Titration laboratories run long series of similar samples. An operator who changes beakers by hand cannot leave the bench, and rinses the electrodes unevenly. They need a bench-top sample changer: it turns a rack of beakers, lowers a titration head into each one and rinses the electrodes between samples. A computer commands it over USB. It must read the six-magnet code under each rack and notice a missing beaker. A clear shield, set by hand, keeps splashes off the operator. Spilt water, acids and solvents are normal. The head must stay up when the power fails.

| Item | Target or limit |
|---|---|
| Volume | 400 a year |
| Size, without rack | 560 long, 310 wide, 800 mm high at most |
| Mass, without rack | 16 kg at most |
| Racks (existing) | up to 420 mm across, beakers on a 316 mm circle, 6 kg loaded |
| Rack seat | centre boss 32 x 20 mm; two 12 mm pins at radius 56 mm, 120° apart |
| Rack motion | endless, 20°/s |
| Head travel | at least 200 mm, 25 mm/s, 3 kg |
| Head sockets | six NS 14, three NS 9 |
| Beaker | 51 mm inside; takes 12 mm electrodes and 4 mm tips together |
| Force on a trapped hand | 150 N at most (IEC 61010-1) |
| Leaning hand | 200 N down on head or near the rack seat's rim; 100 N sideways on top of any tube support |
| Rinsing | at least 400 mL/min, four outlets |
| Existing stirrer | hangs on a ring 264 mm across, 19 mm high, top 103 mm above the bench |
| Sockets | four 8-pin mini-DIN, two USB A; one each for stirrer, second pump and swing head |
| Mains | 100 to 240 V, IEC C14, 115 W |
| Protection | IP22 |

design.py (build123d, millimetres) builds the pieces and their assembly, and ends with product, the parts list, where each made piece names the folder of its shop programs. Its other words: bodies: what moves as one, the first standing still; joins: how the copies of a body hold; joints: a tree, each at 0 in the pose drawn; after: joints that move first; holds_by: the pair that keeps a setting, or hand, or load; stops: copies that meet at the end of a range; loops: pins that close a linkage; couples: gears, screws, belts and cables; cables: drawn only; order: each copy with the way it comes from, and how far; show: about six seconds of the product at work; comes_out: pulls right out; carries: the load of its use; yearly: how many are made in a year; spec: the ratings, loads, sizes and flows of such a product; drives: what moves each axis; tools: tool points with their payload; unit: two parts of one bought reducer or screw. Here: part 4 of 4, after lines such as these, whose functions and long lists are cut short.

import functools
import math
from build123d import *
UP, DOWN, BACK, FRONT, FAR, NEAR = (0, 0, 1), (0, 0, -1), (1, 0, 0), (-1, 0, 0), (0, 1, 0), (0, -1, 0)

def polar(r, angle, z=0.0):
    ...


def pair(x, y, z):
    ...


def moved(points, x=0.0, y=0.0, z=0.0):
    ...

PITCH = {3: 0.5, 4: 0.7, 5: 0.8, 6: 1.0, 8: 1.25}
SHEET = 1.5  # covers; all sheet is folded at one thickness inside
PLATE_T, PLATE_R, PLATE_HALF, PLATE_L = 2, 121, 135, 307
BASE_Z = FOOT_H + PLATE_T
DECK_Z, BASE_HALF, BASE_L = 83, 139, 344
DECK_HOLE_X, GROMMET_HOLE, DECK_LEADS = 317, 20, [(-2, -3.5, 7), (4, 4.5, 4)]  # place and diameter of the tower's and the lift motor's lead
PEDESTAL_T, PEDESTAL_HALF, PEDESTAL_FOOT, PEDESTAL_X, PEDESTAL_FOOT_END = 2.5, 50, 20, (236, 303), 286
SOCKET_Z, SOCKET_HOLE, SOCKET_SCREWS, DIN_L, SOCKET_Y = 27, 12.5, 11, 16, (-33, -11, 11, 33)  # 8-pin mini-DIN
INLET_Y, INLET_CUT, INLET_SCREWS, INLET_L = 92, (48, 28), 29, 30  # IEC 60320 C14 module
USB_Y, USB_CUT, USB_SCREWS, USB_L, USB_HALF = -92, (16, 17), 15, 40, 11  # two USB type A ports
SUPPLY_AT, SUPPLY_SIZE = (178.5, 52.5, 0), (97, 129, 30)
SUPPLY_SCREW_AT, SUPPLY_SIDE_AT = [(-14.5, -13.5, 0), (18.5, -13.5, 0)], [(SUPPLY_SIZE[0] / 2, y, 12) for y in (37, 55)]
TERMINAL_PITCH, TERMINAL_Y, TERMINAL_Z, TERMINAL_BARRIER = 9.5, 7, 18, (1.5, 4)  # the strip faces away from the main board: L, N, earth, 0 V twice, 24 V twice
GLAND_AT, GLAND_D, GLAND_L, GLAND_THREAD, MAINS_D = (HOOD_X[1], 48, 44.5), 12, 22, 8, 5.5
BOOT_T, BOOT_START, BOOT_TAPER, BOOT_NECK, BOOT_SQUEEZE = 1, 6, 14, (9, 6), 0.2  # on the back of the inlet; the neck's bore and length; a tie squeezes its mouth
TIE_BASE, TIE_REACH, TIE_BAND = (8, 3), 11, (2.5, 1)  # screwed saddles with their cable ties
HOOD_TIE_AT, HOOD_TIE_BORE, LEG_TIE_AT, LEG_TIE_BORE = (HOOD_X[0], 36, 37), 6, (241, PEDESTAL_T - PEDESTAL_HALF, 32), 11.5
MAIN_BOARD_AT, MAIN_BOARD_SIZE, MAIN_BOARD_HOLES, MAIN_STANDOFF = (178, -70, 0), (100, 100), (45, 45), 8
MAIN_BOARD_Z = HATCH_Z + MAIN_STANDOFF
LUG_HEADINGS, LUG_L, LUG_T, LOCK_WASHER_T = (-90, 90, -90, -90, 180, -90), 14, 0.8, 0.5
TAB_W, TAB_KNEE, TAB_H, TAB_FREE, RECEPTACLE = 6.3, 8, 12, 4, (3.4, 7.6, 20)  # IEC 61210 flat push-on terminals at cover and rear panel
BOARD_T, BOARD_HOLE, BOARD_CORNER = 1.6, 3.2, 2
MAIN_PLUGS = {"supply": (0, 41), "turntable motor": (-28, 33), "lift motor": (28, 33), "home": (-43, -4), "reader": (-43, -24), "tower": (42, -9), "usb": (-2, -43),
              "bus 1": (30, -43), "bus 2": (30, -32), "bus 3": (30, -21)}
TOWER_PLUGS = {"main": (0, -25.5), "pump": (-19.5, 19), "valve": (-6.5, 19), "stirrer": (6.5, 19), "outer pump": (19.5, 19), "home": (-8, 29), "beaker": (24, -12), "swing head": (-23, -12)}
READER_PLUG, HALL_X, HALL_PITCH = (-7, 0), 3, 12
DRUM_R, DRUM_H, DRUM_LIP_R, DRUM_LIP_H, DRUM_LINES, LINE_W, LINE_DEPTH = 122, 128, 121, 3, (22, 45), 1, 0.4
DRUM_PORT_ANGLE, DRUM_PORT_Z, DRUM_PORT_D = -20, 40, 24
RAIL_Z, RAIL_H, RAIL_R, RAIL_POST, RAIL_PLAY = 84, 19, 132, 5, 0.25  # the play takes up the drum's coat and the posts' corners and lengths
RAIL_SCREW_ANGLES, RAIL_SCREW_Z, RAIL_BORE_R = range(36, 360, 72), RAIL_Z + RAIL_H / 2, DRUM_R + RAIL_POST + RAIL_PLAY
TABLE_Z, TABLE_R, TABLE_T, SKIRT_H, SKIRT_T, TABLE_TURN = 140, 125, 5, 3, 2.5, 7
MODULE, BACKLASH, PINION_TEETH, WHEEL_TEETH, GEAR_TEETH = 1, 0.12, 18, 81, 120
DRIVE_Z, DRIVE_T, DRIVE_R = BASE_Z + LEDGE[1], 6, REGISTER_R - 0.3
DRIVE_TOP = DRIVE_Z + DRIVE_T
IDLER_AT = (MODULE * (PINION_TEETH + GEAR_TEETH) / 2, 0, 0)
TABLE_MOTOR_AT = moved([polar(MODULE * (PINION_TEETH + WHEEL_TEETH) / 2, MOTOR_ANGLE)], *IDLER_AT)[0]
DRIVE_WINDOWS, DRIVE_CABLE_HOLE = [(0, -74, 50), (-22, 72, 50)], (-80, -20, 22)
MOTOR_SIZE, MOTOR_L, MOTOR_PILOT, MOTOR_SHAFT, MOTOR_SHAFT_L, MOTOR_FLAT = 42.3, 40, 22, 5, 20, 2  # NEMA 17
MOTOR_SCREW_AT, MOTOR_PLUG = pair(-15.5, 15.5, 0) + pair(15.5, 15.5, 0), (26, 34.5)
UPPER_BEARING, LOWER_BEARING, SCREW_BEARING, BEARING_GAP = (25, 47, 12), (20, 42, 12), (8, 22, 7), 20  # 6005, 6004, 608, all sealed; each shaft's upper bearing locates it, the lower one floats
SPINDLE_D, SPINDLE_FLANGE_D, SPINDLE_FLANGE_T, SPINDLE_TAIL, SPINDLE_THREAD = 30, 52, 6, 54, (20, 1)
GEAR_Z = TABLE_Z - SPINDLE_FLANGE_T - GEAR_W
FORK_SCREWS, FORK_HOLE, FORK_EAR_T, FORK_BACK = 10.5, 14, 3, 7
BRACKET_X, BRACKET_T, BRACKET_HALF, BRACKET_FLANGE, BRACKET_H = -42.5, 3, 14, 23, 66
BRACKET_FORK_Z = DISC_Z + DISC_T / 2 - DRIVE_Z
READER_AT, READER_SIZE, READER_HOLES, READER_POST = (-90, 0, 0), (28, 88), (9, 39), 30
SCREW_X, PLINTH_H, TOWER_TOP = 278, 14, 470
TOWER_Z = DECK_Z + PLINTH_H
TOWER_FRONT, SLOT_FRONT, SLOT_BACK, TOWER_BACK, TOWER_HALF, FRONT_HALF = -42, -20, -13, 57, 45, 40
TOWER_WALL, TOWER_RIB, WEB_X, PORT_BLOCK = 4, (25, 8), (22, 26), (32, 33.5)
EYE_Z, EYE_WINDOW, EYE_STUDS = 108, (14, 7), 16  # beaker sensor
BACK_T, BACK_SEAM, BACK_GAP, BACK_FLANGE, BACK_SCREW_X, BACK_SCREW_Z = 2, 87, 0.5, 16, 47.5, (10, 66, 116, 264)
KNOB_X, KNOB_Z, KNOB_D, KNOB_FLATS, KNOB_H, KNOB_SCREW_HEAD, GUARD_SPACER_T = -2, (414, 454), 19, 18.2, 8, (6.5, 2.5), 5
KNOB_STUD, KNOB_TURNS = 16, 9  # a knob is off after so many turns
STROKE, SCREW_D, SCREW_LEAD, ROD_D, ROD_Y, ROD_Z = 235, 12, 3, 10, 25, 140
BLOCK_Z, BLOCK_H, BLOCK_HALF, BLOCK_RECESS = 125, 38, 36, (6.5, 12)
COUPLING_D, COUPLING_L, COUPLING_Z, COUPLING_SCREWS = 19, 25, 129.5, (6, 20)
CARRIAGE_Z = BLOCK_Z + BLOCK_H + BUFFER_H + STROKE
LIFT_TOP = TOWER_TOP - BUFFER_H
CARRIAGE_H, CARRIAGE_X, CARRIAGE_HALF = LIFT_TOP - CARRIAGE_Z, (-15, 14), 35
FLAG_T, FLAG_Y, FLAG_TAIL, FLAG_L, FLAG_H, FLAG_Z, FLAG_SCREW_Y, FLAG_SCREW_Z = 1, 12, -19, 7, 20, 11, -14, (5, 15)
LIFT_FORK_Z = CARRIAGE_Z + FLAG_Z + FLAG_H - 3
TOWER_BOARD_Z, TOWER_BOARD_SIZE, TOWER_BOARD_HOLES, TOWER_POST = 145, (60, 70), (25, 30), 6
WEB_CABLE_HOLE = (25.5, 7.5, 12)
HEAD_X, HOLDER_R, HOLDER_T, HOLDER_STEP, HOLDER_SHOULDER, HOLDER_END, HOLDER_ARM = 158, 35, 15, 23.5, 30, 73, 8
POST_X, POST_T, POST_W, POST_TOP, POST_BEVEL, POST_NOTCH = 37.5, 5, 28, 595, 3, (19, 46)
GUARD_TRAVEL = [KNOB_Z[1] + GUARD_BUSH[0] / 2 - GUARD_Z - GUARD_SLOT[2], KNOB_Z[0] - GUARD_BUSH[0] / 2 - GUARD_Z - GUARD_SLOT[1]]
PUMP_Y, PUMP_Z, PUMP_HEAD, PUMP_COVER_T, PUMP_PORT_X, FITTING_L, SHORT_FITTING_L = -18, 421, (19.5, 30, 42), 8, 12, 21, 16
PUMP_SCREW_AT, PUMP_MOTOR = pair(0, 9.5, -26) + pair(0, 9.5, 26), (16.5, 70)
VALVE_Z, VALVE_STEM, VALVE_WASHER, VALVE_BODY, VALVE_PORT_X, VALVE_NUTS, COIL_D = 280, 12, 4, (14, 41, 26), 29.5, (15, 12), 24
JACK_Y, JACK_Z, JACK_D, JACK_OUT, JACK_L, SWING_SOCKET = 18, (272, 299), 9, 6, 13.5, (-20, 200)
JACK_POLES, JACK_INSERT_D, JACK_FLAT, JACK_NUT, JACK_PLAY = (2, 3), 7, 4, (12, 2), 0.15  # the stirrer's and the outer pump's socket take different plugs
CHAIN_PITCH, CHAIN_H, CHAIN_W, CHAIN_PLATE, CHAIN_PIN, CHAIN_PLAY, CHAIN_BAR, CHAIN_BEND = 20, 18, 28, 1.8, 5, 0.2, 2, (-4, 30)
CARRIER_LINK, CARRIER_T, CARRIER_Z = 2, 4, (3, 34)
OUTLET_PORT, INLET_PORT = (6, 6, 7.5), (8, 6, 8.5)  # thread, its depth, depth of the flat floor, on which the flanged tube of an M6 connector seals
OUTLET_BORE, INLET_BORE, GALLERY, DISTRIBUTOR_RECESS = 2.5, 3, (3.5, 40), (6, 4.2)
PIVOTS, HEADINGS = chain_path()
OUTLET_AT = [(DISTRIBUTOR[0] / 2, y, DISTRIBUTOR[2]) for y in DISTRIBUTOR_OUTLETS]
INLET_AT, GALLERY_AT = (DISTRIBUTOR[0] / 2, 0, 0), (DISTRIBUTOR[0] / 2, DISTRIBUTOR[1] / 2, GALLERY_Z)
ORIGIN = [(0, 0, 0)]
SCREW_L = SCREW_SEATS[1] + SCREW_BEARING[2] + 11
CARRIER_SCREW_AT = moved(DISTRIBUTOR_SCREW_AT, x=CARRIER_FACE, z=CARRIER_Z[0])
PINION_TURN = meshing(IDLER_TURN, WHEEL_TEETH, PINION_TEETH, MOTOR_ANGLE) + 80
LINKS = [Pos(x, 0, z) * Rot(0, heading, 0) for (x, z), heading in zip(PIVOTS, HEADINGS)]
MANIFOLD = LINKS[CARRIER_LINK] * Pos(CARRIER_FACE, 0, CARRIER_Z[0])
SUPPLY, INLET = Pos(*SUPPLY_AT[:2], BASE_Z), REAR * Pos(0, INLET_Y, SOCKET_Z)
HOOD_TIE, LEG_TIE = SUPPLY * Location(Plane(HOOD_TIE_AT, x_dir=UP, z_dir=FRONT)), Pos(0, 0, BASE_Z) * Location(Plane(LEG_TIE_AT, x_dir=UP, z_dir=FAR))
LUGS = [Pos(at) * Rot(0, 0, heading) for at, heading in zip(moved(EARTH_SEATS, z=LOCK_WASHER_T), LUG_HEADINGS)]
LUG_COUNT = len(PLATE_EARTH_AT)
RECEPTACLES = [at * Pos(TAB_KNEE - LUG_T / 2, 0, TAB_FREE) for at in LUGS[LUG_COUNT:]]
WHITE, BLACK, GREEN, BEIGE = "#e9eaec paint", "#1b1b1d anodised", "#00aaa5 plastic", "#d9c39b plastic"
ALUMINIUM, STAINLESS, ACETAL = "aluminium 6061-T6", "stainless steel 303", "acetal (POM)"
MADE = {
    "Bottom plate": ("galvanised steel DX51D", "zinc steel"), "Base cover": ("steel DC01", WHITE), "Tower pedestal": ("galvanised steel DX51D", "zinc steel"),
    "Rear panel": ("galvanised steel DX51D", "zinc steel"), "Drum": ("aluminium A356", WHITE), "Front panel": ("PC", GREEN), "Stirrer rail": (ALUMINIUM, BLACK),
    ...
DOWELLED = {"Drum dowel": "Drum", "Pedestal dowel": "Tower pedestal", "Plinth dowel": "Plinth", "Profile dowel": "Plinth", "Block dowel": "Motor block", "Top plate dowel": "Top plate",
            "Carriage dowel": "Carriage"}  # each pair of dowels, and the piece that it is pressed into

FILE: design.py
STANDARD = {
    "ISO7380 M3x5": ["Pump screw", "Supply screw", "Hood screw"],
    "ISO7380 M3x6": ["Main board screw", "Hatch screw", "Socket screw", "Turntable switch screw", "Reader screw", "Flag screw", "Lift switch screw", "Tower board screw",
                     "Front cover top screw", "Swing socket screw", "Cable guide screw", "Moving end screw", "Tie screw"],
    "ISO7380 M3x8": ["Retainer screw", "Front cover screw", "Fixed end screw"], "ISO7380 M4x8": ["Sensor bracket screw", "Lift bracket screw"],
    "ISO7380 M4x10": ["Foot screw", "Drum screw", "Cover screw", "Pedestal screw", "Rear panel screw", "Housing screw", "Disc screw", "Drive pin screw", "Cheek screw"],
    "ISO4762 M3x10": ["Turntable motor screw", "Lead nut screw"], "ISO4762 M3x12": ["Distributor screw"], "ISO4762 M3x30": ["Lift motor screw"],
    "ISO4762 M4x12": ["Drive plate screw", "Block screw", "Post screw"], "ISO4762 M4x14": ["Gear screw"], "ISO4762 M4x16": ["Plinth screw"], "ISO4762 M4x20": ["Top plate screw"],
    "ISO4762 M5x16": ["Guard guide screw"], "ISO4762 M6x16": ["Tower bolt"], "ISO4762 M6x20": ["Boss screw"],
    "ISO10642 M3x8": ["Back panel screw", "Cap screw", "Rail screw"],
    "ISO4026 M3x5": ["Pinion set screw"], "ISO4026 M4x6": ["Coupling set screw", "Head set screw"],
    "ISO4026 M4x12": ["Lower rod screw", "Upper rod screw"],
    "ISO4032 M3": ["Sensor nut"], "ISO4032 M4": ["Earth nut"], "ISO4032 M6": ["Axle nut"], "ISO7040 M8": ["Screw locknut"],
    "CLINCH M3": ["Back panel nut", "Cable guide nut", "Hatch nut"], "CLINCH M4": ["Foot nut", "Cover nut", "Pedestal nut", "Rear panel nut"],
    "STANDOFF M3x8": ["Board standoff"], "STUD M3x8": ["Sensor stud"], "STUD M4x10": ["Earth stud"],
    "ISO2338 3x10": list(DOWELLED), "ISO2338 4x10": ["Turntable dowel"], "DIN6799 6": ["Axle clip"], "ISO7089 M4": ["Disc washer"],
    "BEARING 6005": ["Upper bearing outer ring", "Upper bearing inner ring"], "BEARING 6004": ["Lower bearing outer ring", "Lower bearing inner ring"],
    "BEARING 608": ["Screw bearing outer ring", "Screw bearing inner ring"], "FOOT 10x5": ["Lower buffer", "Upper buffer"], "GLAND M12": ["Mains gland"],
}


def threads(points, way, d, depth, pitch=None, male=False):
    """Threads that run from the points against way."""
    return [{"male": male, "d": d, "pitch": pitch or PITCH[d], "from": list(p), "to": list(Vector(p) - Vector(way) * depth)} for p in points]


def unit(name, material, finish, grams=None, tapped_holes=()):
    return {"bought": name, "material": material, "finish": finish, **({"grams": grams} if grams else {}), **({"threads": list(tapped_holes)} if tapped_holes else {})}


def flange_threads(points, t=SHEET):
    return threads(moved(points, x=-t), BACK, 3, 3)


def post_threads(length):
    return threads(ORIGIN, UP, 3, 5, male=True) + threads([(0, 0, length)], UP, 3, min(length - 1, 7))


STEPPER = "stepper motor NEMA 17, 42 x 40, 1.8 deg, 0.4 N m, 1.2 A"
LEAD_SCREW = "lead screw Tr12x3, stainless, ends machined, with flanged polymer nut"
PUMP_UNIT = "diaphragm pump 24 V 4 W, 450 mL/min, PVDF and PTFE, with suppressed motor"
VALVE_UNIT = "2/2-way valve, PVDF body and PTFE seat, on an M12x1 armature tube"
FORK = unit("fork light barrier 5 V, 3.2 mm gap, with plug", "PC", "black plastic", 3)
DIN_SOCKET = unit("mini-DIN socket, 8 pins, with flange", "PBT-GF30", "black plastic", 6, flange_threads([(0, 0, s * SOCKET_SCREWS) for s in (-1, 1)]))
KNOB_UNIT = "eight-sided knob 19, moulded on its M5x16 screw"
JACK_UNITS = {name: f"round panel socket M9x0.5 with keyway, {poles} poles insulated from the shell, 60 V 3 A" for name, poles in zip(("Stirrer socket", "Pump socket"), JACK_POLES)}
FITTING_THREAD = threads(ORIGIN, UP, 8, 5, male=True)
UNITS = {
    **{f"{axis} motor": unit(STEPPER, "steel", "aluminium", 220, threads(MOTOR_SCREW_AT, UP, 3, 5)) for axis in ("Turntable", "Lift")},
    **{f"{axis} rotor": unit(STEPPER, "steel", "steel", 60) for axis in ("Turntable", "Lift")},
    "Turntable home switch": FORK, "Lift home switch": FORK, "Bus socket": DIN_SOCKET, "Swing head socket": DIN_SOCKET,
    "Foot": unit("rubber foot 23 x 9 with steel washer", "rubber", "black rubber"),
    "Earth lug": unit("ring terminal M4, 1.5 mm2", "copper", "tin"),
    "Earth tab": unit("push-on tab 6.3 x 0.8, angled, for an M4 stud", "brass", "tin"),
    "Earth receptacle": unit("locking push-on receptacle 6.3 x 0.8, 1.5 mm2", "brass", "tin", 1),
    "Earth washer": unit("serrated lock washer DIN 6798 A4.3", "spring steel", "zinc steel"),
    "Deck seal": unit("edge seal of closed-cell EPDM foam for 1.5 sheet, back 4.4 thick, 390 long", "foam", "light grey rubber"),
    "Disc dowel": unit("spring pin ISO 8752 3x8", "spring steel", "blackened steel"),
    "Power supply": unit("enclosed power supply 100-240 V to 24 V 4.5 A, 108 W, with thermal cut-out", "aluminium", "aluminium", 340,
                         threads(SUPPLY_SCREW_AT, DOWN, 3, 5) + threads(SUPPLY_SIDE_AT, BACK, 3, 5)),
    "Gland nut": unit("lock nut M12x1.5 for cable glands", "PA6", "grey plastic", None, threads([(0, 0, 5)], UP, GLAND_D, 5, 1.5)),
    "Inlet boot": unit("insulating boot for the inlet module, flame-retardant, with cable tie", "silicone", "black rubber"),
    "Boot tie": unit("cable tie 2.5 x 200", "PA6", "white plastic"),
    **{name: unit("screw saddle M3 with cable tie 2.5", "PA6", "white plastic") for name in ("Supply wire tie", "Tower lead tie")},
    "Corner weld": unit("TIG filler wire ER70S-6", "mild steel S235", WHITE),
    "Mains inlet": unit("IEC C14 inlet with fuse T2A and two-pole mains switch, 250 V", "PA6-GF30 V0", "black plastic", 35, flange_threads(pair(0, INLET_SCREWS, 0))),

    "USB hub": unit("USB 2.0 hub module 5 V, two panel ports", "ABS", "black plastic", 20, flange_threads(pair(0, USB_SCREWS, 0))),
    "Drum grommet": unit("push-in grommet 24 x 21", "rubber", "black rubber"),
    "Deck grommet": unit("slit sealing grommet 20, for two cables of 7 and 4", "rubber EPDM", "black rubber"),  # its slits are shut when it is in
    "Plate grommet": unit("push-in grommet 22 x 19", "rubber", "black rubber"), "Web grommet": unit("push-in grommet 12 x 9", "rubber", "black rubber"),
    "Gear sleeve": unit("knurled compression limiter for M4, 6 x 10", "steel", "zinc steel"),
    "Circlip": unit("circlip DIN 472 47x1.75", "spring steel", "blackened steel"),
    "Spindle locknut": unit("locknut KM4, M20x1", "steel", "steel", None, threads([(0, 0, 6)], UP, SPINDLE_THREAD[0], 6, SPINDLE_THREAD[1])),
    "Reader post": unit("hexagon spacer M3 x 30, male-female", "brass", "nickel", None, post_threads(READER_POST)),
    "Rail post": unit("hexagon spacer M3 x 5, male-female", "brass", "nickel", None, post_threads(RAIL_POST)),
    "Tower board post": unit("hexagon spacer M3 x 6, male-female", "brass", "nickel", None, post_threads(TOWER_POST)),
    "Coupling": unit("beam coupling 19 x 25, bores 5 and 8", "aluminium", "aluminium", None,
                     [t for z, bore in zip(COUPLING_SCREWS, (MOTOR_SHAFT, SCREW_BEARING[0])) for t in threads([(COUPLING_D / 2, 0, z)], BACK, 4, (COUPLING_D - bore) / 2)]),
    "Lead screw": unit(LEAD_SCREW, "stainless steel 304", "stainless steel", 250, threads([(0, 0, SCREW_L)], UP, 8, 12, male=True)),
    "Lead nut": unit(LEAD_SCREW, ACETAL, "white plastic", 8),
    "Guide rod": unit("precision shaft 10 h6 x 342, hardened and ground stainless steel", "stainless steel 420", "stainless steel"),
    "Carriage bush": unit("flanged polymer plain bearing 10 x 12 x 7, flange 14 x 1, bore 10.06 when pressed in", ACETAL, "#e8d98a plastic"),
    "Beaker sensor": unit("reflective infrared sensor 5 V, 80 mm range, with plug", "PC", "black plastic", 6),
    "Pump motor": unit(PUMP_UNIT, "steel", "steel", 130, flange_threads(PUMP_SCREW_AT, BACK_T)),
    "Pump head": unit(PUMP_UNIT, "PP", GREEN, 30, [t for way in (UP, DOWN) for t in threads([(PUMP_PORT_X, 0, way[2] * PUMP_HEAD[2] / 2)], way, 8, 7)]),
    "Pump cover": unit(PUMP_UNIT, "PP", "black plastic", 10),
    "Pump fitting": unit("PVDF tube fitting M8 with its O-ring and union nut, for 4 x 6 tube", "PP", "white plastic", None, FITTING_THREAD),
    "Distributor fitting": unit("PVDF tube fitting M8 with its O-ring and union nut, short, for 4 x 6 tube", "PP", "white plastic", None, FITTING_THREAD),
    "Gallery plug": unit("blanking plug M6 for flat-bottomed ports", "PTFE", "white plastic", None, threads(ORIGIN, UP, OUTLET_PORT[0], OUTLET_PORT[1] - 1, male=True)),
    "Valve body": unit(VALVE_UNIT, "PP", "white plastic", 35, threads([(VALVE_BODY[0], 0, 0)], FRONT, 18, 6, 1)),
    "Valve stem": unit(VALVE_UNIT, "stainless steel 316", "nickel", 40, threads(ORIGIN, UP, VALVE_STEM, 14, 1, male=True) + threads([(0, 0, VALVE_BODY[0])], DOWN, 18, 6, 1, male=True)),
    "Valve washer": unit("lipped spacer washer 12.3 x 24 x 4", "PA6", "black plastic"),
    "Valve coil": unit("solenoid coil 24 V 4 W, M12x1", "PBT-GF30", "black plastic", 45, threads([(0, 0, -BACK_T)], UP, VALVE_STEM, 14, 1)),
    **{name: unit(bought, "brass", "nickel", 4, threads([(0, 0, JACK_OUT)], UP, JACK_D, JACK_OUT + BACK_T, 0.5, male=True)) for name, bought in JACK_UNITS.items()},
    **{f"{name} insert": unit(bought, "PBT-GF30", "black plastic", 1) for name, bought in JACK_UNITS.items()},
    "Tower socket nut": unit("slotted ring nut M9x0.5", "brass", "nickel", None, threads([(0, 0, JACK_NUT[1])], UP, JACK_D, JACK_NUT[1], 0.5)),
    "Guard knob": unit(KNOB_UNIT, "PA6", "black plastic"),
    "Guard knob screw": unit(KNOB_UNIT, "stainless steel 304", "stainless steel", None, threads(ORIGIN, UP, 5, KNOB_STUD, male=True)),
    "Chain link": unit("cable chain link 18 x 28, pitch 20", "PA6", "black plastic"),
    "Carrier link": unit("cable chain link 18 x 28 with mounting plate and two M3 brass inserts", "PA6", "black plastic", None, threads(CARRIER_SCREW_AT, BACK, 3, CARRIER_T + 2)),  # link, plate and inserts as one piece
    "Fixed chain end": unit("locking cable chain end bracket 18 x 28, with holes", "PA6", "black plastic"),
    "Moving chain end": unit("locking cable chain end bracket 18 x 28, with pins", "PA6", "black plastic"),
}


def copies(name, last=1, first=1):
    return [f"{name}-{k}" for k in range(first, last + 1)]


def ones(*names):
    return [f"{name}-1" for name in names]


def put(names, way=None, travel=30):
    return {"put": [names + "-1"] if isinstance(names, str) else names, **({"from": list(way), "travel": travel} if way else {})}


def sides(name, count, travel=30):
    """Steps for copies that come from both sides: the first half from the near one."""
    return [put(copies(name, count // 2), NEAR, travel), put(copies(name, count, count // 2 + 1), FAR, travel)]


def group(name, *steps):
    return {"group": name, "steps": list(steps)}


def fit(name, way, travel):
    return put([f"@{name}"], way, travel)


def earth_lug(k):
    return [put([copy], UP) for copy in (f"Earth washer-{k}", f"Earth lug-{k}" if k <= LUG_COUNT else f"Earth tab-{k - LUG_COUNT}", f"Earth nut-{k}")]


def joined(names, to, how):
    return [[name, to, how] for name in names]


LINK_COPIES = copies("Chain link", CARRIER_LINK) + ones("Carrier link") + copies("Chain link", len(LINKS) - 1, CARRIER_LINK + 1)
STAYED = CARRIER_LINK + 1  # so many links stand still on the stay
LINK_BODIES = ["frame"] * STAYED + [f"link {k + 1}" for k in range(STAYED, len(LINKS))]
BODIES = {
    "frame": ones("Bottom plate"),
    "turntable": [*ones("Turntable", "Spindle", "Output gear", "Centre boss", "Boss screw", "Turntable dowel", "Spindle locknut", "Bearing spacer", "Upper bearing inner ring",
                        "Lower bearing inner ring", "Slotted disc", "Disc washer", "Disc screw", "Disc dowel"), *copies("Gear screw", 4), *copies("Gear sleeve", 4), *copies("Drive pin", 2), *copies("Drive pin screw", 2)],
    "idler": ones("Idler pinion", "Idler wheel"),
    "turntable rotor": ones("Turntable rotor", "Motor pinion", "Pinion set screw"),
    "lift rotor": [*ones("Lift rotor", "Coupling", "Lead screw", "Screw locknut"), *copies("Coupling set screw", 2), *copies("Screw bearing inner ring", 2)],
    "lift": [*ones("Carriage", "Lead nut", "Lift flag", "Lift bracket", "Head holder", "Titration head", "Head set screw", "Chain post", "Moving chain end"), *copies("Carriage bush", 4),
             *copies("Carriage dowel", 2), *copies("Lead nut screw", 2), *copies("Flag screw", 2), *copies("Lift bracket screw", 4), *copies("Cheek screw", 8), *copies("Post screw", 3), *copies("Moving end screw", 2)],
    "guard": ones("Splash guard"), "near knob": ["Guard knob-1", "Guard knob screw-1"], "far knob": ["Guard knob-2", "Guard knob screw-2"],
    **{body: [copy] for body, copy in zip(LINK_BODIES[STAYED:], LINK_COPIES[STAYED:])},
}
CHAIN_LIMITS = {STAYED: (-2, CHAIN_BEND[1]), len(LINKS): (CHAIN_BEND[0], 17)}  # the first free link leans on the carrier's plate, the last on the post
CROWN = 9  # the two halves of the chain stand on the stayed links and on the post's locking bracket, and meet at this pivot


def chain_joint(k):
    ends, bend = ["frame", *LINK_BODIES, "lift"][k:k + 2], [0, *HEADINGS][k] - [*HEADINGS, -180][k]
    on, moves, axis = (*ends, NEAR) if k < CROWN else (*ends[::-1], FAR)
    return {"name": f"chain {k + 1}", "type": "hinge", "on": on, "moves": moves, "at": [PIVOTS[k][0], 0, PIVOTS[k][1]], "axis": list(axis), "limp": True,
            "range": [round(limit - bend, 1) for limit in CHAIN_LIMITS.get(k, CHAIN_BEND)]}


CHAIN_JOINTS = [chain_joint(k) for k in (*range(STAYED, CROWN), *range(len(LINKS), CROWN, -1))]
COVER_STUD, REAR_STUD = copies("Earth stud", LUG_COUNT + 2, LUG_COUNT + 1)
LOWER_NUTS, UPPER_NUTS, LOWER_SCREWS, UPPER_SCREWS = ([f"Back panel {name}-{k}" for k in ks] for name in ("nut", "screw") for ks in ((1, 2, 5, 6), (3, 4, 7, 8)))

# Thread lock goes on every screw and nut that turns or travels with an axis, on the axle nut, and on the motor and rod screws;
#   the lead nut's screws take a grade for plastics, the cap's screws none. Lead screw and gears take a PTFE grease.
# Clinch nuts and studs go into the painted sheets before their powder coat, and the earth seats are masked
# Each lead is plugged in before the cover, panel or hatch that hides its socket is shut, and is long enough for that. The cover's earth wire
#   is pushed on through the open back. The mains lead is wired to the supply before the hood comes down over it, and to the inlet before the boot goes on.
#   The deck's grommet is laid round its two leads and pressed in behind the open lower back panel.
ORDER = [
    put("Bottom plate"), put(copies("Foot nut", 4) + copies("Hatch nut", 3), UP), put(copies("Earth stud", LUG_COUNT), DOWN), put(copies("Foot", 4), DOWN), put(copies("Foot screw", 4), DOWN),
    group("drum", put("Drum"), put(copies("Drum dowel", 2), DOWN)), fit("drum", UP, 30), put(copies("Drum screw", 4), DOWN), put("Drum grommet", polar(1, DRUM_PORT_ANGLE)), put("Front panel", FRONT),
    group("output gear", put("Output gear"), put(copies("Gear sleeve", 4), DOWN)),
    group("spindle", put("Spindle"), fit("output gear", DOWN, 100), put(copies("Gear screw", 4), DOWN, 100), put("Turntable dowel", UP)),
    group("idler", put("Idler pinion"), put("Idler wheel", DOWN)),
    group("turntable drive", put("Drive plate"), put("Plate grommet", UP), put("Bearing housing", UP, 60), put(copies("Housing screw", 4), UP),
          put(ones("Lower bearing outer ring", "Lower bearing inner ring"), UP, 60), put("Bearing spacer", UP, 50), put(ones("Upper bearing outer ring", "Upper bearing inner ring"), UP),
          put("Circlip", UP), put(ones("Turntable motor", "Turntable rotor"), DOWN, 40), put(copies("Turntable motor screw", 4), UP), put("Motor pinion", UP),
          put("Pinion set screw", polar(1, PINION_TURN)), put("Idler axle", UP), put("Axle nut", DOWN), fit("idler", UP, 50), put("Axle clip", BACK), fit("spindle", UP, 100),
          put("Spindle locknut", DOWN), put("Slotted disc", DOWN), put("Disc dowel", DOWN), put("Disc washer", DOWN), put("Disc screw", DOWN),
          put("Sensor bracket", DOWN, 80), put(copies("Sensor bracket screw", 2), DOWN, 80),
          put("Turntable home switch", FRONT), put(copies("Turntable switch screw", 2), FRONT), put(copies("Reader post", 4), UP), put("Reader board", UP), put(copies("Reader screw", 4), UP)),
    fit("turntable drive", UP, 120), put(copies("Drive plate screw", 4), UP, 50),
    group("hood", put("Terminal hood"), put("Mains gland", BACK), {"put": ["Gland nut-1"], "path": [[-10, 0, 0], [0, 0, -45]]}, put("Supply wire tie", FRONT), put("Tie screw", FRONT)),
    put("Power supply", UP), put(copies("Supply screw", 2), DOWN), fit("hood", UP, 40), put(copies("Hood screw", 2), BACK), *[step for k in range(LUG_COUNT) for step in earth_lug(k + 1)],

    group("carriage", put("Carriage"), put(copies("Carriage dowel", 2), FRONT), put(copies("Carriage bush", 2), DOWN), put(copies("Carriage bush", 4, 3), UP), put("Lift flag", BACK), put(copies("Flag screw", 2), BACK),
          put(ones("Lead screw", "Lead nut"), UP, 340), put(copies("Lead nut screw", 2), UP, 50), put(ones("Screw bearing outer ring", "Screw bearing inner ring"), DOWN)),
    group("lift drive", put("Motor block"), put(copies("Block dowel", 2), BACK), put(ones("Lift motor", "Lift rotor"), DOWN), put(copies("Lift motor screw", 4), UP, 50), put("Coupling", UP, 50),
          put(["Coupling set screw-1"], FRONT), put(copies("Lower buffer", 2), UP), put(copies("Guide rod", 2), UP, 40),
          put(copies("Lower rod screw", 2), FRONT), fit("carriage", UP, 360)),
    group("top plate", put("Top plate"), put(copies("Top plate dowel", 2), DOWN), put(copies("Upper buffer", 2), DOWN)),
    group("plinth", put("Plinth"), put(copies("Plinth dowel", 2), DOWN), put(copies("Profile dowel", 2), UP)),
    group("pump", put(ones("Pump motor", "Pump head", "Pump cover")), put("Pump gasket", BACK, 40)),
    group("front cover", put("Front cover"), put(copies("Sensor stud", 2), FRONT), put("Beaker sensor", BACK), put(copies("Sensor nut", 2), BACK)),
    group("lower back", put("Lower back panel"), put(LOWER_NUTS[:2], FAR, 10), put(LOWER_NUTS[2:], NEAR, 10)),
    group("upper back", put("Upper back panel"), put(UPPER_NUTS[:2], FAR, 10), put(UPPER_NUTS[2:], NEAR, 10), put(copies("Cable guide nut", 2), FRONT),
          fit("pump", FRONT, 50), put(copies("Pump screw", 4), BACK), put("Pump fitting", DOWN), put(["Pump fitting-2"], UP),
          put("Valve washer", BACK), put(ones("Valve body", "Valve stem"), BACK), put("Valve coil", FRONT),
          *[put(ones(name, f"{name} insert"), FRONT) for name in JACK_UNITS], put(copies("Tower socket nut", 2), BACK),
          put("Swing head socket", FRONT), put(copies("Swing socket screw", 2), BACK), put("Cable guide", BACK, 40), put(copies("Cable guide screw", 2), BACK, 40)),
    group("tower", put("Tower profile"), put("Web grommet", BACK, 40), fit("lift drive", FRONT, 60), put(copies("Block screw", 4), BACK, 50), fit("top plate", UP, 40), put(copies("Top plate screw", 4), UP),
          *sides("Upper rod screw", 2), put(["Screw bearing outer ring-2", "Screw bearing inner ring-2"], UP), put("Bearing retainer", UP), put(copies("Retainer screw", 2), UP),
          put("Screw locknut", UP), put(["Coupling set screw-2"], FRONT), fit("plinth", DOWN, 30), put(copies("Plinth screw", 4), DOWN), put("Lift home switch", BACK, 50), put(copies("Lift switch screw", 2), BACK, 40),
          put(copies("Tower board post", 4), BACK, 40), put("Tower board", BACK, 40), put(copies("Tower board screw", 4), BACK, 40), put("Lift bracket", FRONT, 50),
          put(copies("Lift bracket screw", 4), FRONT, 80), fit("front cover", FRONT, 80), put(copies("Front cover screw", 2) + copies("Front cover top screw", 2), FRONT),
          fit("upper back", BACK, 40), put(UPPER_SCREWS[:2], NEAR), put(UPPER_SCREWS[2:], FAR), put("Cap", UP, 50), put(copies("Cap screw", 2), BACK), *sides("Guard spacer", 4)),
    group("pedestal", put("Tower pedestal"), put(copies("Pedestal nut", 4) + copies("Pedestal dowel", 2), UP), put("Tower lead tie", FAR), put(["Tie screw-2"], FAR)),
    fit("pedestal", UP, 30), put(copies("Pedestal screw", 4), DOWN),
    group("cover", put("Base cover"), {"put": ["Soffit-1"], "path": [[0, 0, -20], [60, 0, 0]]}, put(copies("Corner weld", 4), UP),
          put(copies("Cover nut", 4), UP, 10), put([COVER_STUD], DOWN), *earth_lug(LUG_COUNT + 1), put("Deck seal", FRONT, 140)),
    {"put": ["@cover"], "path": [[0, 0, 1], [320, 0, 0]]}, put(copies("Bench lug", 4), DOWN), put(copies("Cover screw", 4), DOWN), put("Earth receptacle", UP, 15),
    fit("tower", UP, 30), put(copies("Tower bolt", 4), DOWN, 90), {"put": ["Deck grommet-1"], "path": [[0, 0, 18], [50, 0, 0]]},
    fit("lower back", BACK, 30), put(LOWER_SCREWS[:2], NEAR), put(LOWER_SCREWS[2:], FAR),
    group("rear panel", put("Rear panel"), put(copies("Rear panel nut", 3), UP, 10), put([REAR_STUD], DOWN), *earth_lug(LUG_COUNT + 2),
          put(ones("Mains inlet", "USB hub") + copies("Bus socket", 4), FRONT), put(copies("Socket screw", 12), BACK, 45), put("Inlet boot", FRONT), put("Boot tie", FRONT, 45), put(["Earth receptacle-2"], UP, 15)),
    fit("rear panel", BACK, 90), put(copies("Rear panel screw", 3), DOWN),
    group("hatch", put("Board hatch"), put(copies("Board standoff", 4), DOWN), put("Main board", UP), put(copies("Main board screw", 4), UP)),
    fit("hatch", DOWN, 40), put(copies("Hatch screw", 3), DOWN),

    *[put([f"Rail post-{k + 1}"], polar(1, a), 10) for k, a in enumerate(RAIL_SCREW_ANGLES)],
    put("Stirrer rail", UP, 80), *[put([f"Rail screw-{k + 1}"], polar(1, a)) for k, a in enumerate(RAIL_SCREW_ANGLES)],
    group("turntable", put("Turntable"), put(copies("Drive pin", 2), UP), put(copies("Drive pin screw", 2), DOWN)), fit("turntable", UP, 30), put("Centre boss", UP), put("Boss screw", UP),
    group("holder", put("Head holder"), put("Chain post", BACK, 40), put(copies("Post screw", 3), BACK, 40), put("Titration head", UP), put("Head set screw", FAR)),
    fit("holder", FRONT, 60), *sides("Cheek screw", 8),
    put("Fixed chain end", UP), put("Chain stay", UP, 40), put(copies("Fixed end screw", 2), BACK), put("Moving chain end", FRONT), put(copies("Moving end screw", 2), FRONT),
    *[{"put": [copy], "in_place": "opened"} for copy in LINK_COPIES],  # the links' side plates spring over each other's pins
    group("distributor", put("Distributor"), put("Gallery plug", FAR), put("Distributor fitting", tuple(-Plane(MANIFOLD).z_dir))),
    fit("distributor", tuple(Plane(MANIFOLD).x_dir), 30), put(copies("Distributor screw", 2), tuple(Plane(MANIFOLD).x_dir)),
    {"put": ["Splash guard-1"], "path": [[0, 0, -25], [-190, 0, 0]]}, *sides("Guard bush", 4), *sides("Guard guide screw", 2), put(BODIES["near knob"], NEAR), put(BODIES["far knob"], FAR),
]


def cable(d, finish, first, *route):
    """first and the last of route are (place, heading); the places between may have a heading too."""
    stops = [p if len(p) == 2 else (p, None) for p in (first, *route)]
    places = [Vector(p) for p, _ in stops]
    ways = [Vector(way) if way else (places[k + 1] - places[k]).normalized() + (places[k] - places[k - 1]).normalized() for k, (_, way) in enumerate(stops)]
    return {"d": d, "finish": finish, "through": [["frame", [round(c, 2) for c in p], [round(c, 3) for c in way.normalized()]] for p, way in zip(places, ways)]}


def twin(*route):
    """A red and a black wire side by side."""
    beside = lambda p, y: (beside(p[0], y), p[1]) if len(p) == 2 else (p[0], p[1] + y, p[2])
    return [cable(1.6, finish, *[beside(p, y) for p in route]) for finish, y in ((PLUS, -1.25), (MINUS, 1.25))]


def main_plug(name, way=UP, aside=0):
    return (MAIN_BOARD_AT[0] + MAIN_PLUGS[name][0] + aside, MAIN_BOARD_AT[1] + MAIN_PLUGS[name][1], MAIN_BOARD_Z + BOARD_T), way


def tower_plug(name, way=BACK, above=0):
    return (SCREW_X + WEB_X[1] + TOWER_POST + BOARD_T + above, TOWER_PLUGS[name][0], TOWER_BOARD_Z + TOWER_PLUGS[name][1]), way


def terminal(k, way=DOWN):
    return (SUPPLY_AT[0] + TERMINAL_PITCH * k, SUPPLY_AT[1] + SUPPLY_SIZE[1] / 2 - TERMINAL_Y, BASE_Z + TERMINAL_Z + 2), way


def lug(k, way):
    """The barrel of an earth lug; way is 1 for a wire that leaves it and -1 for one that ends there."""
    return (LUGS[k] * Pos(LUG_L, 0, 2)).position, polar(way, LUG_HEADINGS[k])


def in_boot(aside):
    """From the inlet's back out through the neck of its boot."""
    return [((INLET_BACK - reach, INLET_Y + aside, SOCKET_LEVEL), FRONT) for reach in (0, BOOT_TAPER + BOOT_NECK[1])]


def in_gland(out, y=0, z=0):
    return (SUPPLY * Pos(GLAND_AT) * Pos(out, y, z)).position, FRONT


def in_tie(at, bore, above, way):
    return (at * Pos(TIE_REACH + above, 0, TIE_BASE[1] + (bore + TIE_BAND[1]) / 2)).position, way


def receptacle(k):
    return (RECEPTACLES[k] * Pos(0, 0, RECEPTACLE[2])).position, DOWN


def through_deck(k, lean):
    return (DECK_HOLE_X + DECK_LEADS[k][0], DECK_LEADS[k][1], DECK_Z - SHEET / 2), (lean, 0, 1)


def rear_socket(k, way, z=0):
    return (PLATE_L - DIN_L, SOCKET_Y[k], BASE_Z + SOCKET_Z + z), way


def in_distributor(port, up):
    return [round(c, 2) for c in (MANIFOLD * Pos(port) * Pos(0, 0, up)).position]


def drum_port(aside, above):
    """Into the drum through its grommet."""
    return [(Vector(polar(r, DRUM_PORT_ANGLE, BASE_Z + DRUM_PORT_Z + above)) + Vector(polar(aside, DRUM_PORT_ANGLE + 90)), polar(-1, DRUM_PORT_ANGLE)) for r in (DRUM_R + 3, DRUM_R - 11)]


# Rails: mains 100-240 V through the inlet's T2A fuse and two-pole switch to the supply, in a sheathed lead of 3 x 0.75 mm2: its cores lie bare of the sheath
#   only in the inlet's boot and under the terminal hood, and the boot's tie and the hood's gland grip it. Earth goes to the supply and, by a longer wire, to its own stud
#   on the bottom plate; from three more studs there, a wire each to a push-on tab on the base cover, to one on the rear panel, and to the supply's 0 V.
#   24 V 4.5 A from the supply, which limits its own current; 5 A at the main board's inlet against wrong polarity. Behind that,
#   1.5 A for the three bus sockets together, and a 2.5 A fuse for the tower's lead: 14 x 0.25 mm2, two cores and two contacts each for 24 V and its return.
#   The tower takes 1.95 A at most: pump and valve 0.33 A, each of its three sockets 0.5 A, its converter 0.12 A.
#   5 V 1 A (controller, turntable sensors) and 5 V 2 A (hub and its two ports) from two converters on the main board; 5 V 0.5 A from the tower board's (tower sensors).
# Turntable and lift motors: one TMC2226 each on the main board, four-core leads through the drum's and the deck's grommet. The turntable's is set to 0.85 A.
#   The lift's sense resistors let it give 0.33 A at the most, whatever the controller asks: one pair alone allows 0.2 A, and the direction line switches
#   a second pair in parallel on the way up only. The controller stops and homes again when the driver reports a stall.
# Turntable home switch and rack code reader: controller inputs, through the drum's grommet.
# Three bus sockets and the swing head's socket: a lead and a channel of the main board's multiplexer each.
# Pump and valve, and the outer pump's socket: one MOSFET each on the tower board, behind 0.75 A fuses that reset themselves; the swing head's socket has a third such fuse.
#   Stirrer socket: a bridge that reverses, limited to 0.8 A. Lift home switch and beaker sensor: through the tower board and its lead to the controller.
# There is no brake and no stop button: without current, the friction of screw and guides and the motor's detent hold the lift; the mains switch cuts the drives.
# The main board's leads lie in loops, so that it hangs 60 under the bottom plate with all plugs in; ties hold the 24 V wires on the hood, and the tower's two leads on the pedestal.
#   All leads to the rear panel let it come 90 out; the one from the hub to the first socket goes with it, through the pedestal's notch.
# Rinsing liquid: canister, valve, pump, distributor. The canister's tube and the tubes from the four M6 outlets to the head are accessories.
LEAD, PLUS, MINUS, EARTH, PTFE = "grey rubber", "#c0281e plastic", "black plastic", "#8fb82a plastic", "white plastic"
INLET_BACK, USB_BACK, SOCKET_LEVEL, PANEL_X = PLATE_L - INLET_L, PLATE_L - USB_L, BASE_Z + SOCKET_Z, SCREW_X + TOWER_BACK
PUMP_PORTS = [(PANEL_X + PUMP_PORT_X, PUMP_Y, PUMP_Z + s * (PUMP_HEAD[2] / 2 + FITTING_L - 2)) for s in (-1, 1)]
CABLES = [
    cable(MAINS_D, "black rubber", *in_boot(-1.5), (242, 85, 41), (236, 73, 49), (242, 60, 58), (256, 54, 63), (271, 54, 62), (285, 62, 61), (291, 78, 60), (285, 93, 58), (269, 101, 56),
          in_gland(GLAND_L), in_gland(-GLAND_THREAD)),
    cable(2, "#7a4a2a plastic", in_gland(-GLAND_THREAD, 1.2, -0.8), (210, 105, 51), terminal(3)),
    cable(2, "#2a5ad0 plastic", in_gland(-GLAND_THREAD, -1.2, -0.8), (200, 105, 51), terminal(2)),
    cable(2, EARTH, in_gland(-GLAND_THREAD, 0, 1.2), (191, 106, 55), terminal(1)),
    cable(2.6, EARTH, *in_boot(2.8), (242, 106, 36), (250, 122, 42), (282, 119, 62), (300, 98, 67), (298, 66, 58), (279, 60, 32), (259, 68, 17), lug(0, -1)),
    cable(2.6, EARTH, lug(1, 1), (243, 132, 22), (241, 129, 55), (261, 132, 63), receptacle(0)),
    cable(2.6, EARTH, lug(2, 1), (247, -131, 25), (238, -130, 57), (243, -103, 76), (288, -74, 66), receptacle(1)),
    cable(2.6, EARTH, terminal(0, UP), (170, 115, 52), (140, 108, 54), (121, 80, 42), (114, 70, 23), lug(3, -1)),
    cable(2.6, MINUS, main_plug("supply", UP, 2), (180, -29, 47), (183, -4, 58), (218, 19, 52), (211, 52, 51), (175, 66, 57), in_tie(HOOD_TIE, HOOD_TIE_BORE, -1.4, FAR), (172, 105, 52), terminal(-1)),
    cable(2.6, PLUS, main_plug("supply", UP, -2), (175, -30, 49), (178, -2, 61), (213, 19, 55), (207, 49, 55), (174, 67, 63), in_tie(HOOD_TIE, HOOD_TIE_BORE, 1.4, FAR), (165, 106, 55), terminal(-2)),
    cable(4, LEAD, main_plug("turntable motor"), (156, -25, 49), (165, -36, 66), (161, -55, 68), (145, -62, 59), *drum_port(4, 0), (72, -18, 56), (54, 2, 63),
          ((TABLE_MOTOR_AT[0], TABLE_MOTOR_AT[1] - MOTOR_PLUG[0], DRIVE_Z - MOTOR_PLUG[1]), FAR)),
    cable(3, LEAD, main_plug("home"), (139, -80, 39), (159, -85, 55), (170, -65, 52), (147, -52, 45), *drum_port(-3, -4), (60, -48, 42), (-10, -66, 42), (-68, -30, 47), (-69, -6, 49),
          ((BRACKET_X - BRACKET_T - FORK_BACK, 0, DRIVE_Z + BRACKET_FORK_Z), BACK)),
    cable(4, LEAD, main_plug("reader"), (135, -104, 43), (146, -108, 70), (156, -85, 77), (142, -59, 64), *drum_port(-3, 4), (60, -48, 56), (-10, -66, 60), (-68, -34, 70),
          ((*DRIVE_CABLE_HOLE[:2], DRIVE_Z), UP), (-81, -19, 104), ((READER_AT[0] + READER_PLUG[0], READER_PLUG[1], DRIVE_TOP + READER_POST), UP)),
    cable(4, LEAD, main_plug("usb"), (171, -113, 30), (148, -124, 47), (149, -129, 71), (176, -128, 78), (211, -121, 74), (237, -96, 44), ((USB_BACK, USB_Y, SOCKET_LEVEL), BACK)),
    cable(3, LEAD, ((276, USB_Y + USB_HALF, SOCKET_LEVEL), FAR), ((276, -PEDESTAL_HALF, SOCKET_LEVEL), FAR), (280, -38, SOCKET_LEVEL), rear_socket(0, BACK)),
    cable(4, LEAD, main_plug("bus 1"), (202, -118, 51), (177, -98, 70), (178, -59, 49), (224, -41, 33), (256, -19, 34), rear_socket(1, BACK)),
    cable(4, LEAD, main_plug("bus 2"), (204, -111, 50), (179, -96, 65), (184, -62, 48), (227, -39, 38), (255, 4, 35), rear_socket(2, BACK)),
    cable(4, LEAD, main_plug("bus 3"), (203, -99, 49), (187, -86, 58), (181, -62, 38), (224, -31, 33), (254, 27, 36), rear_socket(3, BACK)),
    cable(DECK_LEADS[1][2], LEAD, main_plug("lift motor"), (204.5, -35.5, 39.5), (196.5, -8.5, 57.5), (204, -5, 70.5), (215, -13, 76), (227.5, -35.5, 62.5), in_tie(LEG_TIE, LEG_TIE_BORE, 3.6, BACK),
          (259, -30.5, 62), (272.5, 3.5, 70.5), (294, 7, 69.5), (309.5, 5, 66.5), (316, 4.5, 69), (320.5, 4.5, 75), through_deck(1, -0.2), (314.5, 4.5, 91.5),
          ((SCREW_X + MOTOR_PLUG[0], DECK_LEADS[1][1], BLOCK_Z - MOTOR_PLUG[1] + 3), (-1, 0, -0.15))),
    cable(DECK_LEADS[0][2], LEAD, main_plug("tower"), (215.5, -86, 44.5), (196.5, -83.5, 68), (186, -66.5, 76.5), (188, -44.5, 73), (205, -32, 62), in_tie(LEG_TIE, LEG_TIE_BORE, -2, BACK),
          (256.5, -33.5, 52.5), (274, -15.5, 58), (284.5, -7.5, 61.5), (297.5, -4, 64.5), (304.5, -3.5, 67.5), (309.5, -3.5, 71.5), (313, -3.5, 76.5), through_deck(0, 0.2),
          tower_plug("main", UP, DECK_LEADS[0][2] / 2)),
    *twin(tower_plug("pump"), (327, -14, 176), (328, -4, 215), (326, 0, 290), (319, -14, 335), ((PANEL_X - PUMP_MOTOR[0], PUMP_Y, PUMP_Z - PUMP_MOTOR[1]), UP)),
    *twin(tower_plug("valve"), (324, -6, 176), (323, -6, 220), ((PANEL_X - 15, PUMP_Y, VALVE_Z - COIL_D / 2), UP)),
    *twin(tower_plug("stirrer"), (324, 8, 176), (316, 14, 230), (310, 17, 261), ((PANEL_X - JACK_L, JACK_Y, JACK_Z[0]), BACK)),
    *twin(tower_plug("outer pump"), (324, 22, 176), (316, 28, 240), (310, 24, 288), ((PANEL_X - JACK_L, JACK_Y, JACK_Z[1]), BACK)),
    cable(2.5, LEAD, tower_plug("home"), (324, -2, 181), (316, 3, 240), (316, 4, 340), (324, 11, 418), ((SCREW_X + WEB_X[1] + FORK_BACK, FLAG_Y, LIFT_FORK_Z), FRONT)),
    cable(2.5, LEAD, tower_plug("beaker"), (326, 26, 119), ((SCREW_X + WEB_X[1] + 6, WEB_CABLE_HOLE[0], TOWER_Z + WEB_CABLE_HOLE[1]), FRONT),
          ((SCREW_X + WEB_X[0] - 4, WEB_CABLE_HOLE[0], TOWER_Z + WEB_CABLE_HOLE[1]), FRONT), (256, 27, 108), (243, 20, 135), ((SCREW_X + TOWER_FRONT + 7, 5, TOWER_Z + EYE_Z - 6), UP)),
    cable(2.5, LEAD, tower_plug("swing head"), (326, -27, 146), (318, -33, 174), (307, -25, 192), ((PANEL_X + SHEET - BACK_T - DIN_L, *SWING_SOCKET), BACK)),
    cable(6, PTFE, ((PANEL_X + VALVE_PORT_X, PUMP_Y, VALVE_Z + VALVE_BODY[2] / 2 + VALVE_NUTS[0] - 2), UP), (PUMP_PORTS[0], UP)),
    cable(6, PTFE, (PUMP_PORTS[1], UP), (348, PUMP_Y, 468), (359, -17, 490), ((MANIFOLD * Pos(INLET_AT) * Pos(0, 0, 2 - SHORT_FITTING_L)).position, Plane(MANIFOLD).z_dir)),
]

product = {
    "name": "Laboratory sample changer",
    "yearly": 400,
    "pieces": {**{name: {"folder": name.lower().replace(" ", "_"), "material": material, "finish": finish} for name, (material, finish) in MADE.items()},
               **{name: {"bought": size, **({"finish": "stainless steel"} if size.startswith("ISO") and name != "Rail screw" else {})} for size, names in STANDARD.items() for name in names}, **UNITS},
    "bodies": BODIES,

    "joins": [*joined(copies("Foot nut", 4) + copies("Hatch nut", 3) + copies("Earth stud", LUG_COUNT), "Bottom plate-1", "press"), *joined(copies("Board standoff", 4), "Board hatch-1", "press"),
              *joined([*copies("Cover nut", 4), COVER_STUD], "Base cover-1", "press"), *joined(copies("Pedestal nut", 4), "Tower pedestal-1", "press"),
              *joined([*copies("Rear panel nut", 3), REAR_STUD], "Rear panel-1", "press"), ["Inlet boot-1", "Mains inlet-1", "press"], ["Boot tie-1", "Inlet boot-1", "clamp"],
              *joined(["Soffit-1", *copies("Corner weld", 4)], "Base cover-1", "weld"),  # TIG, tight along the soffit's ends and the rear lip's, before the coat
              *joined(copies("Guard spacer", 4), "Tower profile-1", "press"), *[[f"Guard bush-{k}", f"Guard spacer-{k}", "press"] for k in range(1, 5)],
              *[[f"Earth receptacle-{k}", f"Earth tab-{k}", "press"] for k in (1, 2)],
              *joined(LOWER_NUTS, "Lower back panel-1", "press"), *joined(UPPER_NUTS + copies("Cable guide nut", 2), "Upper back panel-1", "press"),
              *joined(copies("Sensor stud", 2), "Front cover-1", "press"), *joined(copies("Carriage bush", 4), "Carriage-1", "press"),
              *joined(copies("Gear sleeve", 4), "Output gear-1", "press"), ["Disc dowel-1", "Spindle-1", "press"], ["Disc dowel-1", "Slotted disc-1", "press"],
              ["Idler wheel-1", "Idler pinion-1", "press"],
              *[join for name, piece in DOWELLED.items() for join in joined(copies(name, 2), f"{piece}-1", "press")],  # m6 in H7
              ["Turntable dowel-1", "Spindle-1", "press"],  # m6 in H7, and captive under the boss
              ["Screw bearing inner ring-1", "Lead screw-1", "press"],
              *joined(copies("Lower buffer", 2), "Motor block-1", "glue"), *joined(copies("Upper buffer", 2), "Top plate-1", "glue"),
              ["Front panel-1", "Drum-1", "glue"], ["Circlip-1", "Bearing housing-1", "snap"],
              ["Deck grommet-1", "Base cover-1", "press"], ["Drum grommet-1", "Drum-1", "press"], ["Plate grommet-1", "Drive plate-1", "press"], ["Web grommet-1", "Tower profile-1", "press"]],
    "joints": [
        {"name": "turntable", "type": "hinge", "on": "frame", "moves": "turntable", "at": [0, 0, DRIVE_TOP], "axis": list(UP)},
        {"name": "idler", "type": "hinge", "on": "frame", "moves": "idler", "at": [IDLER_AT[0], 0, GEAR_Z], "axis": list(UP)},
        {"name": "turntable rotor", "type": "hinge", "on": "frame", "moves": "turntable rotor", "at": [*TABLE_MOTOR_AT[:2], DRIVE_Z], "axis": list(UP)},
        {"name": "lift", "type": "slide", "on": "frame", "moves": "lift", "at": [SCREW_X, 0, CARRIAGE_Z + CARRIAGE_H / 2], "axis": list(DOWN), "range": [0, STROKE]},
        {"name": "lift rotor", "type": "hinge", "on": "frame", "moves": "lift rotor", "at": [SCREW_X, 0, COUPLING_Z], "axis": list(UP)},
        *[{"name": name, "type": "screw", "on": "frame", "moves": name, "at": [SCREW_X + KNOB_X, way[1] * TOWER_HALF, KNOB_Z[1]], "axis": list(way), "pitch": PITCH[5], "range": [0, KNOB_TURNS * 360],
           "comes_out": True} for name, way in (("near knob", NEAR), ("far knob", FAR))],
        {"name": "guard", "type": "slide", "on": "frame", "moves": "guard", "at": [SCREW_X + KNOB_X, 0, KNOB_Z[1]], "axis": list(UP), "range": GUARD_TRAVEL,
         "after": {"near knob": 360, "far knob": 360}, "holds_by": ["Guard knob-1", "Splash guard-1"]},
        *CHAIN_JOINTS],
    "loops": [{"between": LINK_BODIES[CROWN - 1:CROWN + 1], "at": [PIVOTS[CROWN][0], 0, PIVOTS[CROWN][1]], "axis": list(FAR)}],
    "stops": [{"joint": "lift", "at": 0, "between": ["Carriage-1", "Upper buffer-1"]}, {"joint": "lift", "at": STROKE, "between": ["Carriage-1", "Lower buffer-1"]},
              *[{"joint": "guard", "at": at, "between": ["Splash guard-1", spacer]} for at, spacer in zip(GUARD_TRAVEL, ("Guard bush-2", "Guard bush-1"))]],
    "couples": [{"follows": "idler", "drive": "turntable", "ratio": -GEAR_TEETH / PINION_TEETH, "between": ["Idler pinion-1", "Output gear-1"]},
                {"follows": "turntable rotor", "drive": "idler", "ratio": -WHEEL_TEETH / PINION_TEETH, "between": ["Motor pinion-1", "Idler wheel-1"]},
                {"follows": "lift rotor", "drive": "lift", "ratio": 360 / SCREW_LEAD, "between": ["Lead screw-1", "Lead nut-1"], "unit": True}],
    # At 0.85 A the turntable's motor gives 0.28 N m, which is 7.6 N m at the turntable. At 0.33 A the lift's gives 0.11 N m: at the greased nut that is 107 N
    "drives": [{"joint": "turntable", "by": ["Turntable motor-1", "Turntable rotor-1"], "rated": 2, "peak": 4, "speed": 20},
               {"joint": "lift", "by": ["Lift motor-1", "Lift rotor-1"], "rated": 85, "peak": 105, "speed": 25}],
    "tools": [{"on": "Titration head-1", "at": [HEAD_X, 0, LIFT_TOP], "payload_kg": 3}, {"on": "Turntable-1", "at": [0, 0, TABLE_Z + TABLE_T], "payload_kg": 6}],
    "carries": [{"on": ["Turntable-1"], "newtons": 60}, {"on": ["Titration head-1"], "newtons": 30}],
    "cables": CABLES,
    "order": ORDER,
    "show": [{"move": {"turntable": 83}, "seconds": 1.2}, {"move": {"lift": STROKE}, "seconds": 1.8}, {"move": {"lift": 60}, "seconds": 1.2},
             {"move": {"turntable": 203}, "seconds": 1.2}, {"move": {"lift": 200}, "seconds": 0.8}, {"move": {"lift": 0}, "seconds": 1.2}],
    "spec": {"size": [509, 308, 718], "grams": 14500, "volts": 230, "watts": 115, "ip": 22,
             "flows": [{"of": "water", "bar": 1, "in": in_distributor(INLET_AT, 2), "out": in_distributor(at, -2), "bore": OUTLET_BORE} for at in OUTLET_AT],
             # A hand that leans on the machine; its rated loads stand under "carries".
             "loads": [{"on": "Head holder-1", "newtons": 200, "way": list(DOWN), "at": [HEAD_X - HOLDER_R, 0, LIFT_TOP]},
                       {"on": "Turntable-1", "newtons": 200, "way": list(DOWN), "at": [10 - TABLE_R, 0, TABLE_Z + TABLE_T]},
                       {"on": "Chain post-1", "newtons": 100, "way": list(BACK), "at": [HEAD_X + POST_X, 0, POST_TOP - POST_BEVEL]}]},
}
